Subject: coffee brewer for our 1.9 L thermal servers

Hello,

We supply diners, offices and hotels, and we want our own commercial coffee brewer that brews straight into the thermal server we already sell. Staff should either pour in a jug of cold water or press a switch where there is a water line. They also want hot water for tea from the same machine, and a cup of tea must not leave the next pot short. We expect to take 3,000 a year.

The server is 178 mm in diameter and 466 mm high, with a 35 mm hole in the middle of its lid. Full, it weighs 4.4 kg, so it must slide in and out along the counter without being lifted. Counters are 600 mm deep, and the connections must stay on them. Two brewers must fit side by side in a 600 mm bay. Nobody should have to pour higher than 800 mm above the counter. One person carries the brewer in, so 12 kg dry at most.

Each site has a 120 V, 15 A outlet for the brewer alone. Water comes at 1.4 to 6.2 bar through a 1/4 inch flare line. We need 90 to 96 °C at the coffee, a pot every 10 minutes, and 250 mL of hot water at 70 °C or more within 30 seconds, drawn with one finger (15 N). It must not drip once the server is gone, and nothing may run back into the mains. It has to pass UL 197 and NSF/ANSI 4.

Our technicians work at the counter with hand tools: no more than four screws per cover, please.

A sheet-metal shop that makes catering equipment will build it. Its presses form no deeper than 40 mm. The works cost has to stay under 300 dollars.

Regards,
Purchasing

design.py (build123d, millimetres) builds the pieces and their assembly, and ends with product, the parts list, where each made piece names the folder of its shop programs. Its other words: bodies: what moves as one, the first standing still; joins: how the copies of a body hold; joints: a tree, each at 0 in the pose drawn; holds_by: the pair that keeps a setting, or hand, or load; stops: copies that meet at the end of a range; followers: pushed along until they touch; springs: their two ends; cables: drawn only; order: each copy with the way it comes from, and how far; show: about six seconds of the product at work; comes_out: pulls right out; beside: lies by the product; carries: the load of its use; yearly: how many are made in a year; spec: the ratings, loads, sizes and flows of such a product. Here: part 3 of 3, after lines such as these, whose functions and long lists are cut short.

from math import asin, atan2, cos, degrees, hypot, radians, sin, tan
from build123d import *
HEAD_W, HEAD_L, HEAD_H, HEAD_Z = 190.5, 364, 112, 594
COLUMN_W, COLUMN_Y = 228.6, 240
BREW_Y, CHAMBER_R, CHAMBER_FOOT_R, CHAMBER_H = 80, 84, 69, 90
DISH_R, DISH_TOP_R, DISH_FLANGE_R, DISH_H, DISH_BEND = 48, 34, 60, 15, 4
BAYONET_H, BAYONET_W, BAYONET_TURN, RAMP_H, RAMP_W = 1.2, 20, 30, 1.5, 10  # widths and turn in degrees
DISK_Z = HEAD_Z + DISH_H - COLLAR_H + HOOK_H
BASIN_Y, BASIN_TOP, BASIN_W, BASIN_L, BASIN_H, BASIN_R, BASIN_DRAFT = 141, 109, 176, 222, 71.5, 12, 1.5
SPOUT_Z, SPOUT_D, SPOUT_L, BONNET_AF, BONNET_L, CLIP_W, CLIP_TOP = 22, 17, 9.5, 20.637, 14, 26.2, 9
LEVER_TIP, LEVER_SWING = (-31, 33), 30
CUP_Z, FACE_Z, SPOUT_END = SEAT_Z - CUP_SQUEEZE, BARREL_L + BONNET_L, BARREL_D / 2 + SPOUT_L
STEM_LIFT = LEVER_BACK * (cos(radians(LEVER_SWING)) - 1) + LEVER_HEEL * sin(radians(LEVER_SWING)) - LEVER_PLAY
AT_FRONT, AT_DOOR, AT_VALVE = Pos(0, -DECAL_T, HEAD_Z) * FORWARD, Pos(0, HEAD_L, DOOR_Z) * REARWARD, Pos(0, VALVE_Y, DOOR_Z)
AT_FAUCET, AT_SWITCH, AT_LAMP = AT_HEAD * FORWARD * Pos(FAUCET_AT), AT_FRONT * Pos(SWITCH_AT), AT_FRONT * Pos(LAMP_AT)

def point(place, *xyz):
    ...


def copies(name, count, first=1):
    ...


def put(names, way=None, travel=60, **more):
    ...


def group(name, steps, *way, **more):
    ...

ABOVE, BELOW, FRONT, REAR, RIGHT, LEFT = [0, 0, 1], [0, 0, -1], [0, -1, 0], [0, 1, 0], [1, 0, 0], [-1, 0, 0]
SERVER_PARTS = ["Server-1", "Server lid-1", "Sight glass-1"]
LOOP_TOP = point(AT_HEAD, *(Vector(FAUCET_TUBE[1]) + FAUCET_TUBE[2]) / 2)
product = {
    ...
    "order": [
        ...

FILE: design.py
        *group("door", [put("Rear door-1"), put("Solenoid valve-1", FRONT), put(copies("Valve screw", 2), REAR), put("Inlet fitting-1", REAR)], REAR, 90),
        put(copies("Door screw", 2), REAR),
        *group("tank", [put("Tank shell-1"), put("Tank bottom-1", BELOW), put("Tank flange-1", ABOVE), put("Drain tube-1", BELOW), put("Drain hose-1", BELOW),
                        put(copies("Hose clamp", 2), BELOW, 220), put("Drain plug-1", BELOW)], ABOVE, 650), put("Lid gasket-1", ABOVE, 130),

        *group("tank lid", [put("Tank lid-1"), put("Lid bridge-1", ABOVE), put("Dip tube-1", BELOW), put(["Earth stud-3", *copies("Limit stud", 2)], ABOVE),
                            *group("element", [put("Element-1"), put(copies("Element washer", 2), ABOVE)], BELOW, 350), put(copies("Element nut", 2), ABOVE),
                            *group("bulb", [put("Sensing bulb-1"), put("Sealing washer-3", BELOW, 210)], ABOVE, 220), put("Bulb nut-1", BELOW, 350),
                            *group("coil", [put("Coil-1"), put(copies("Coil fitting", 2), ABOVE), put(copies("Sealing washer", 2), ABOVE)], BELOW, 350),
                            put(copies("Jam nut", 2), ABOVE), put("High limit-1", ABOVE), put(copies("Limit nut", 2), ABOVE), put("Needle valve-1", ABOVE)], ABOVE, 440),
        put(copies("Earth terminal", 2, 2), ABOVE, 120), put(copies("Earth nut", 2, 2), ABOVE, 120),
        put("Thermostat-1", path=[[0, -3, 0], [0, 0, 100]]), put(copies("Control screw", 2, 3), path=[[0, -35, 0], [14, 0, 0], [0, 0, 100]]),
        *group("strap", [put("Strap-1"), put("Weld nut-9", BELOW), put("Strap screw-1", ABOVE)], ABOVE, 100), put(copies("Strap nut", 2), ABOVE, 100),
        *group("faucet tube", [put("Faucet tube-1"), put("Tube nut-1", BELOW, 30), put("Tube nut-2", FRONT, 30)], path=[[0, 0, 40], [-10, 12, 0], [0, 0, 90]]),
        *[put(name, path=[[0, 0, 30], [-10, 20, 0], [0, 0, 90]]) for name in ("Flat washer-1", "Lock washer-1", "Jam nut-3")],
        *group("faucet", [put("Faucet body-1"), put("Spout-1", BELOW),
                          *group("valve stem", [put("Stem-1"), put("Seat cup-1", REAR)], FRONT), put("Faucet spring-1", FRONT), put("Bonnet-1", FRONT),
                          put("Faucet lever-1", FRONT), put("Lever pin-1", RIGHT), put("Faucet clip-1", BELOW), put("Aerator-1", BELOW)], FRONT),
        *group("brew line", [put("Brew tube-1"), put("Outlet elbow-1", REAR), put("Spray elbow-1", FRONT)], ABOVE, 130),
        *group("basin", [put("Basin-1"), put(["Inlet elbow-1", "Vent elbow-1"], REAR), put("Fill elbow-1", REAR), put("Elbow nut-1", FRONT)], ABOVE, 130),
        *[put(name, in_place="threaded") for name in ("Fill hose-1", "Braided hose-1")],  # through their bushings
        put("Spray gasket-1", BELOW), put("Spray disk-1", BELOW, turn={"at": [0, BREW_Y, DISK_Z], "axis": ABOVE, "angle": -BAYONET_TURN}),
        *group("panel", [put("Front panel-1"), put("Server stop-1", FRONT), put("Bumper-1", FRONT)],
               path=[[0, -1, -4.6], [260, 0, 0]], turn={"at": [0, COLUMN_Y, HEAD_Z], "axis": LEFT, "angle": 12}),
        put(copies("Panel screw", 2), BELOW), put("Timer plug-1", FRONT),
        *group("cover", [put("Top cover-1"), put("Cover lip-1", BELOW), put("Fill port-1", ABOVE), put(copies("Push nut", 4), BELOW), put("Fill lid-1", ABOVE),
                         put("Hinge pin-1", RIGHT), put("Hinge pin-2", LEFT)], path=[[0, 6, 0], [0, 0, 60]]),
        put(copies("Cover screw", 2), REAR), put("Brew chamber-1", FRONT, 220), put(SERVER_PARTS, FRONT, 260),
    ],
    "beside": SERVER_PARTS,  # it stands free on the counter, between the runners
    "carries": [{"on": ["Brew chamber-1"], "newtons": 12}, {"on": ["Basin-1"], "newtons": 19}, {"on": ["Tank bottom-1"], "newtons": 31}],
    "spec": {"volts": 120, "watts": 1710, "hot": {"Element-1": 110}, "size": [240, None, 716],
             "work": [{"drive": "lever", "by": "finger", "out": "stem", "travel": 2.4}],
             "loads": [{"in": name, "bar": 6.2} for name in ("Coil-1", "Faucet tube-1", "Faucet body-1")],
             "flows": [{"of": "water", "bar": 0, "in": [0, BASIN_Y, HEAD_Z + 60], "out": [0, BREW_Y, HEAD_Z + DISH_H - 2], "bore": 6},
                       {"of": "water", "bar": 6.2, "in": point(AT_VALVE, 0, 36, 0), "out": LOOP_TOP, "bore": 3},
                       {"of": "water", "bar": 6.2, "in": LOOP_TOP, "out": point(AT_FAUCET, 0, 0, 0), "bore": 3},
                       {"of": "water", "bar": 6.2, "in": point(AT_FAUCET, 0, 0, 0), "out": point(AT_FAUCET, 0, -SPOUT_END, SPOUT_Z),
                        "open": {"lever": LEVER_SWING, "stem": STEM_LIFT}, "shut": {"lever": 0, "stem": 0}, "bore": 2}]},
    "show": [{"move": {"chamber": 120}, "seconds": 0.9}, {"move": {"chamber": 0}, "seconds": 0.9}, {"light": True, "seconds": 0.4},
             {"move": {"lid": 100}, "seconds": 1}, {"move": {"lid": 0}, "seconds": 0.8}, {"move": {"rocker": 18}, "seconds": 0.3}, {"move": {"rocker": 0}, "seconds": 0.3},
             {"move": {"lever": LEVER_SWING}, "seconds": 0.8}, {"move": {"lever": 0}, "seconds": 0.6}],
}
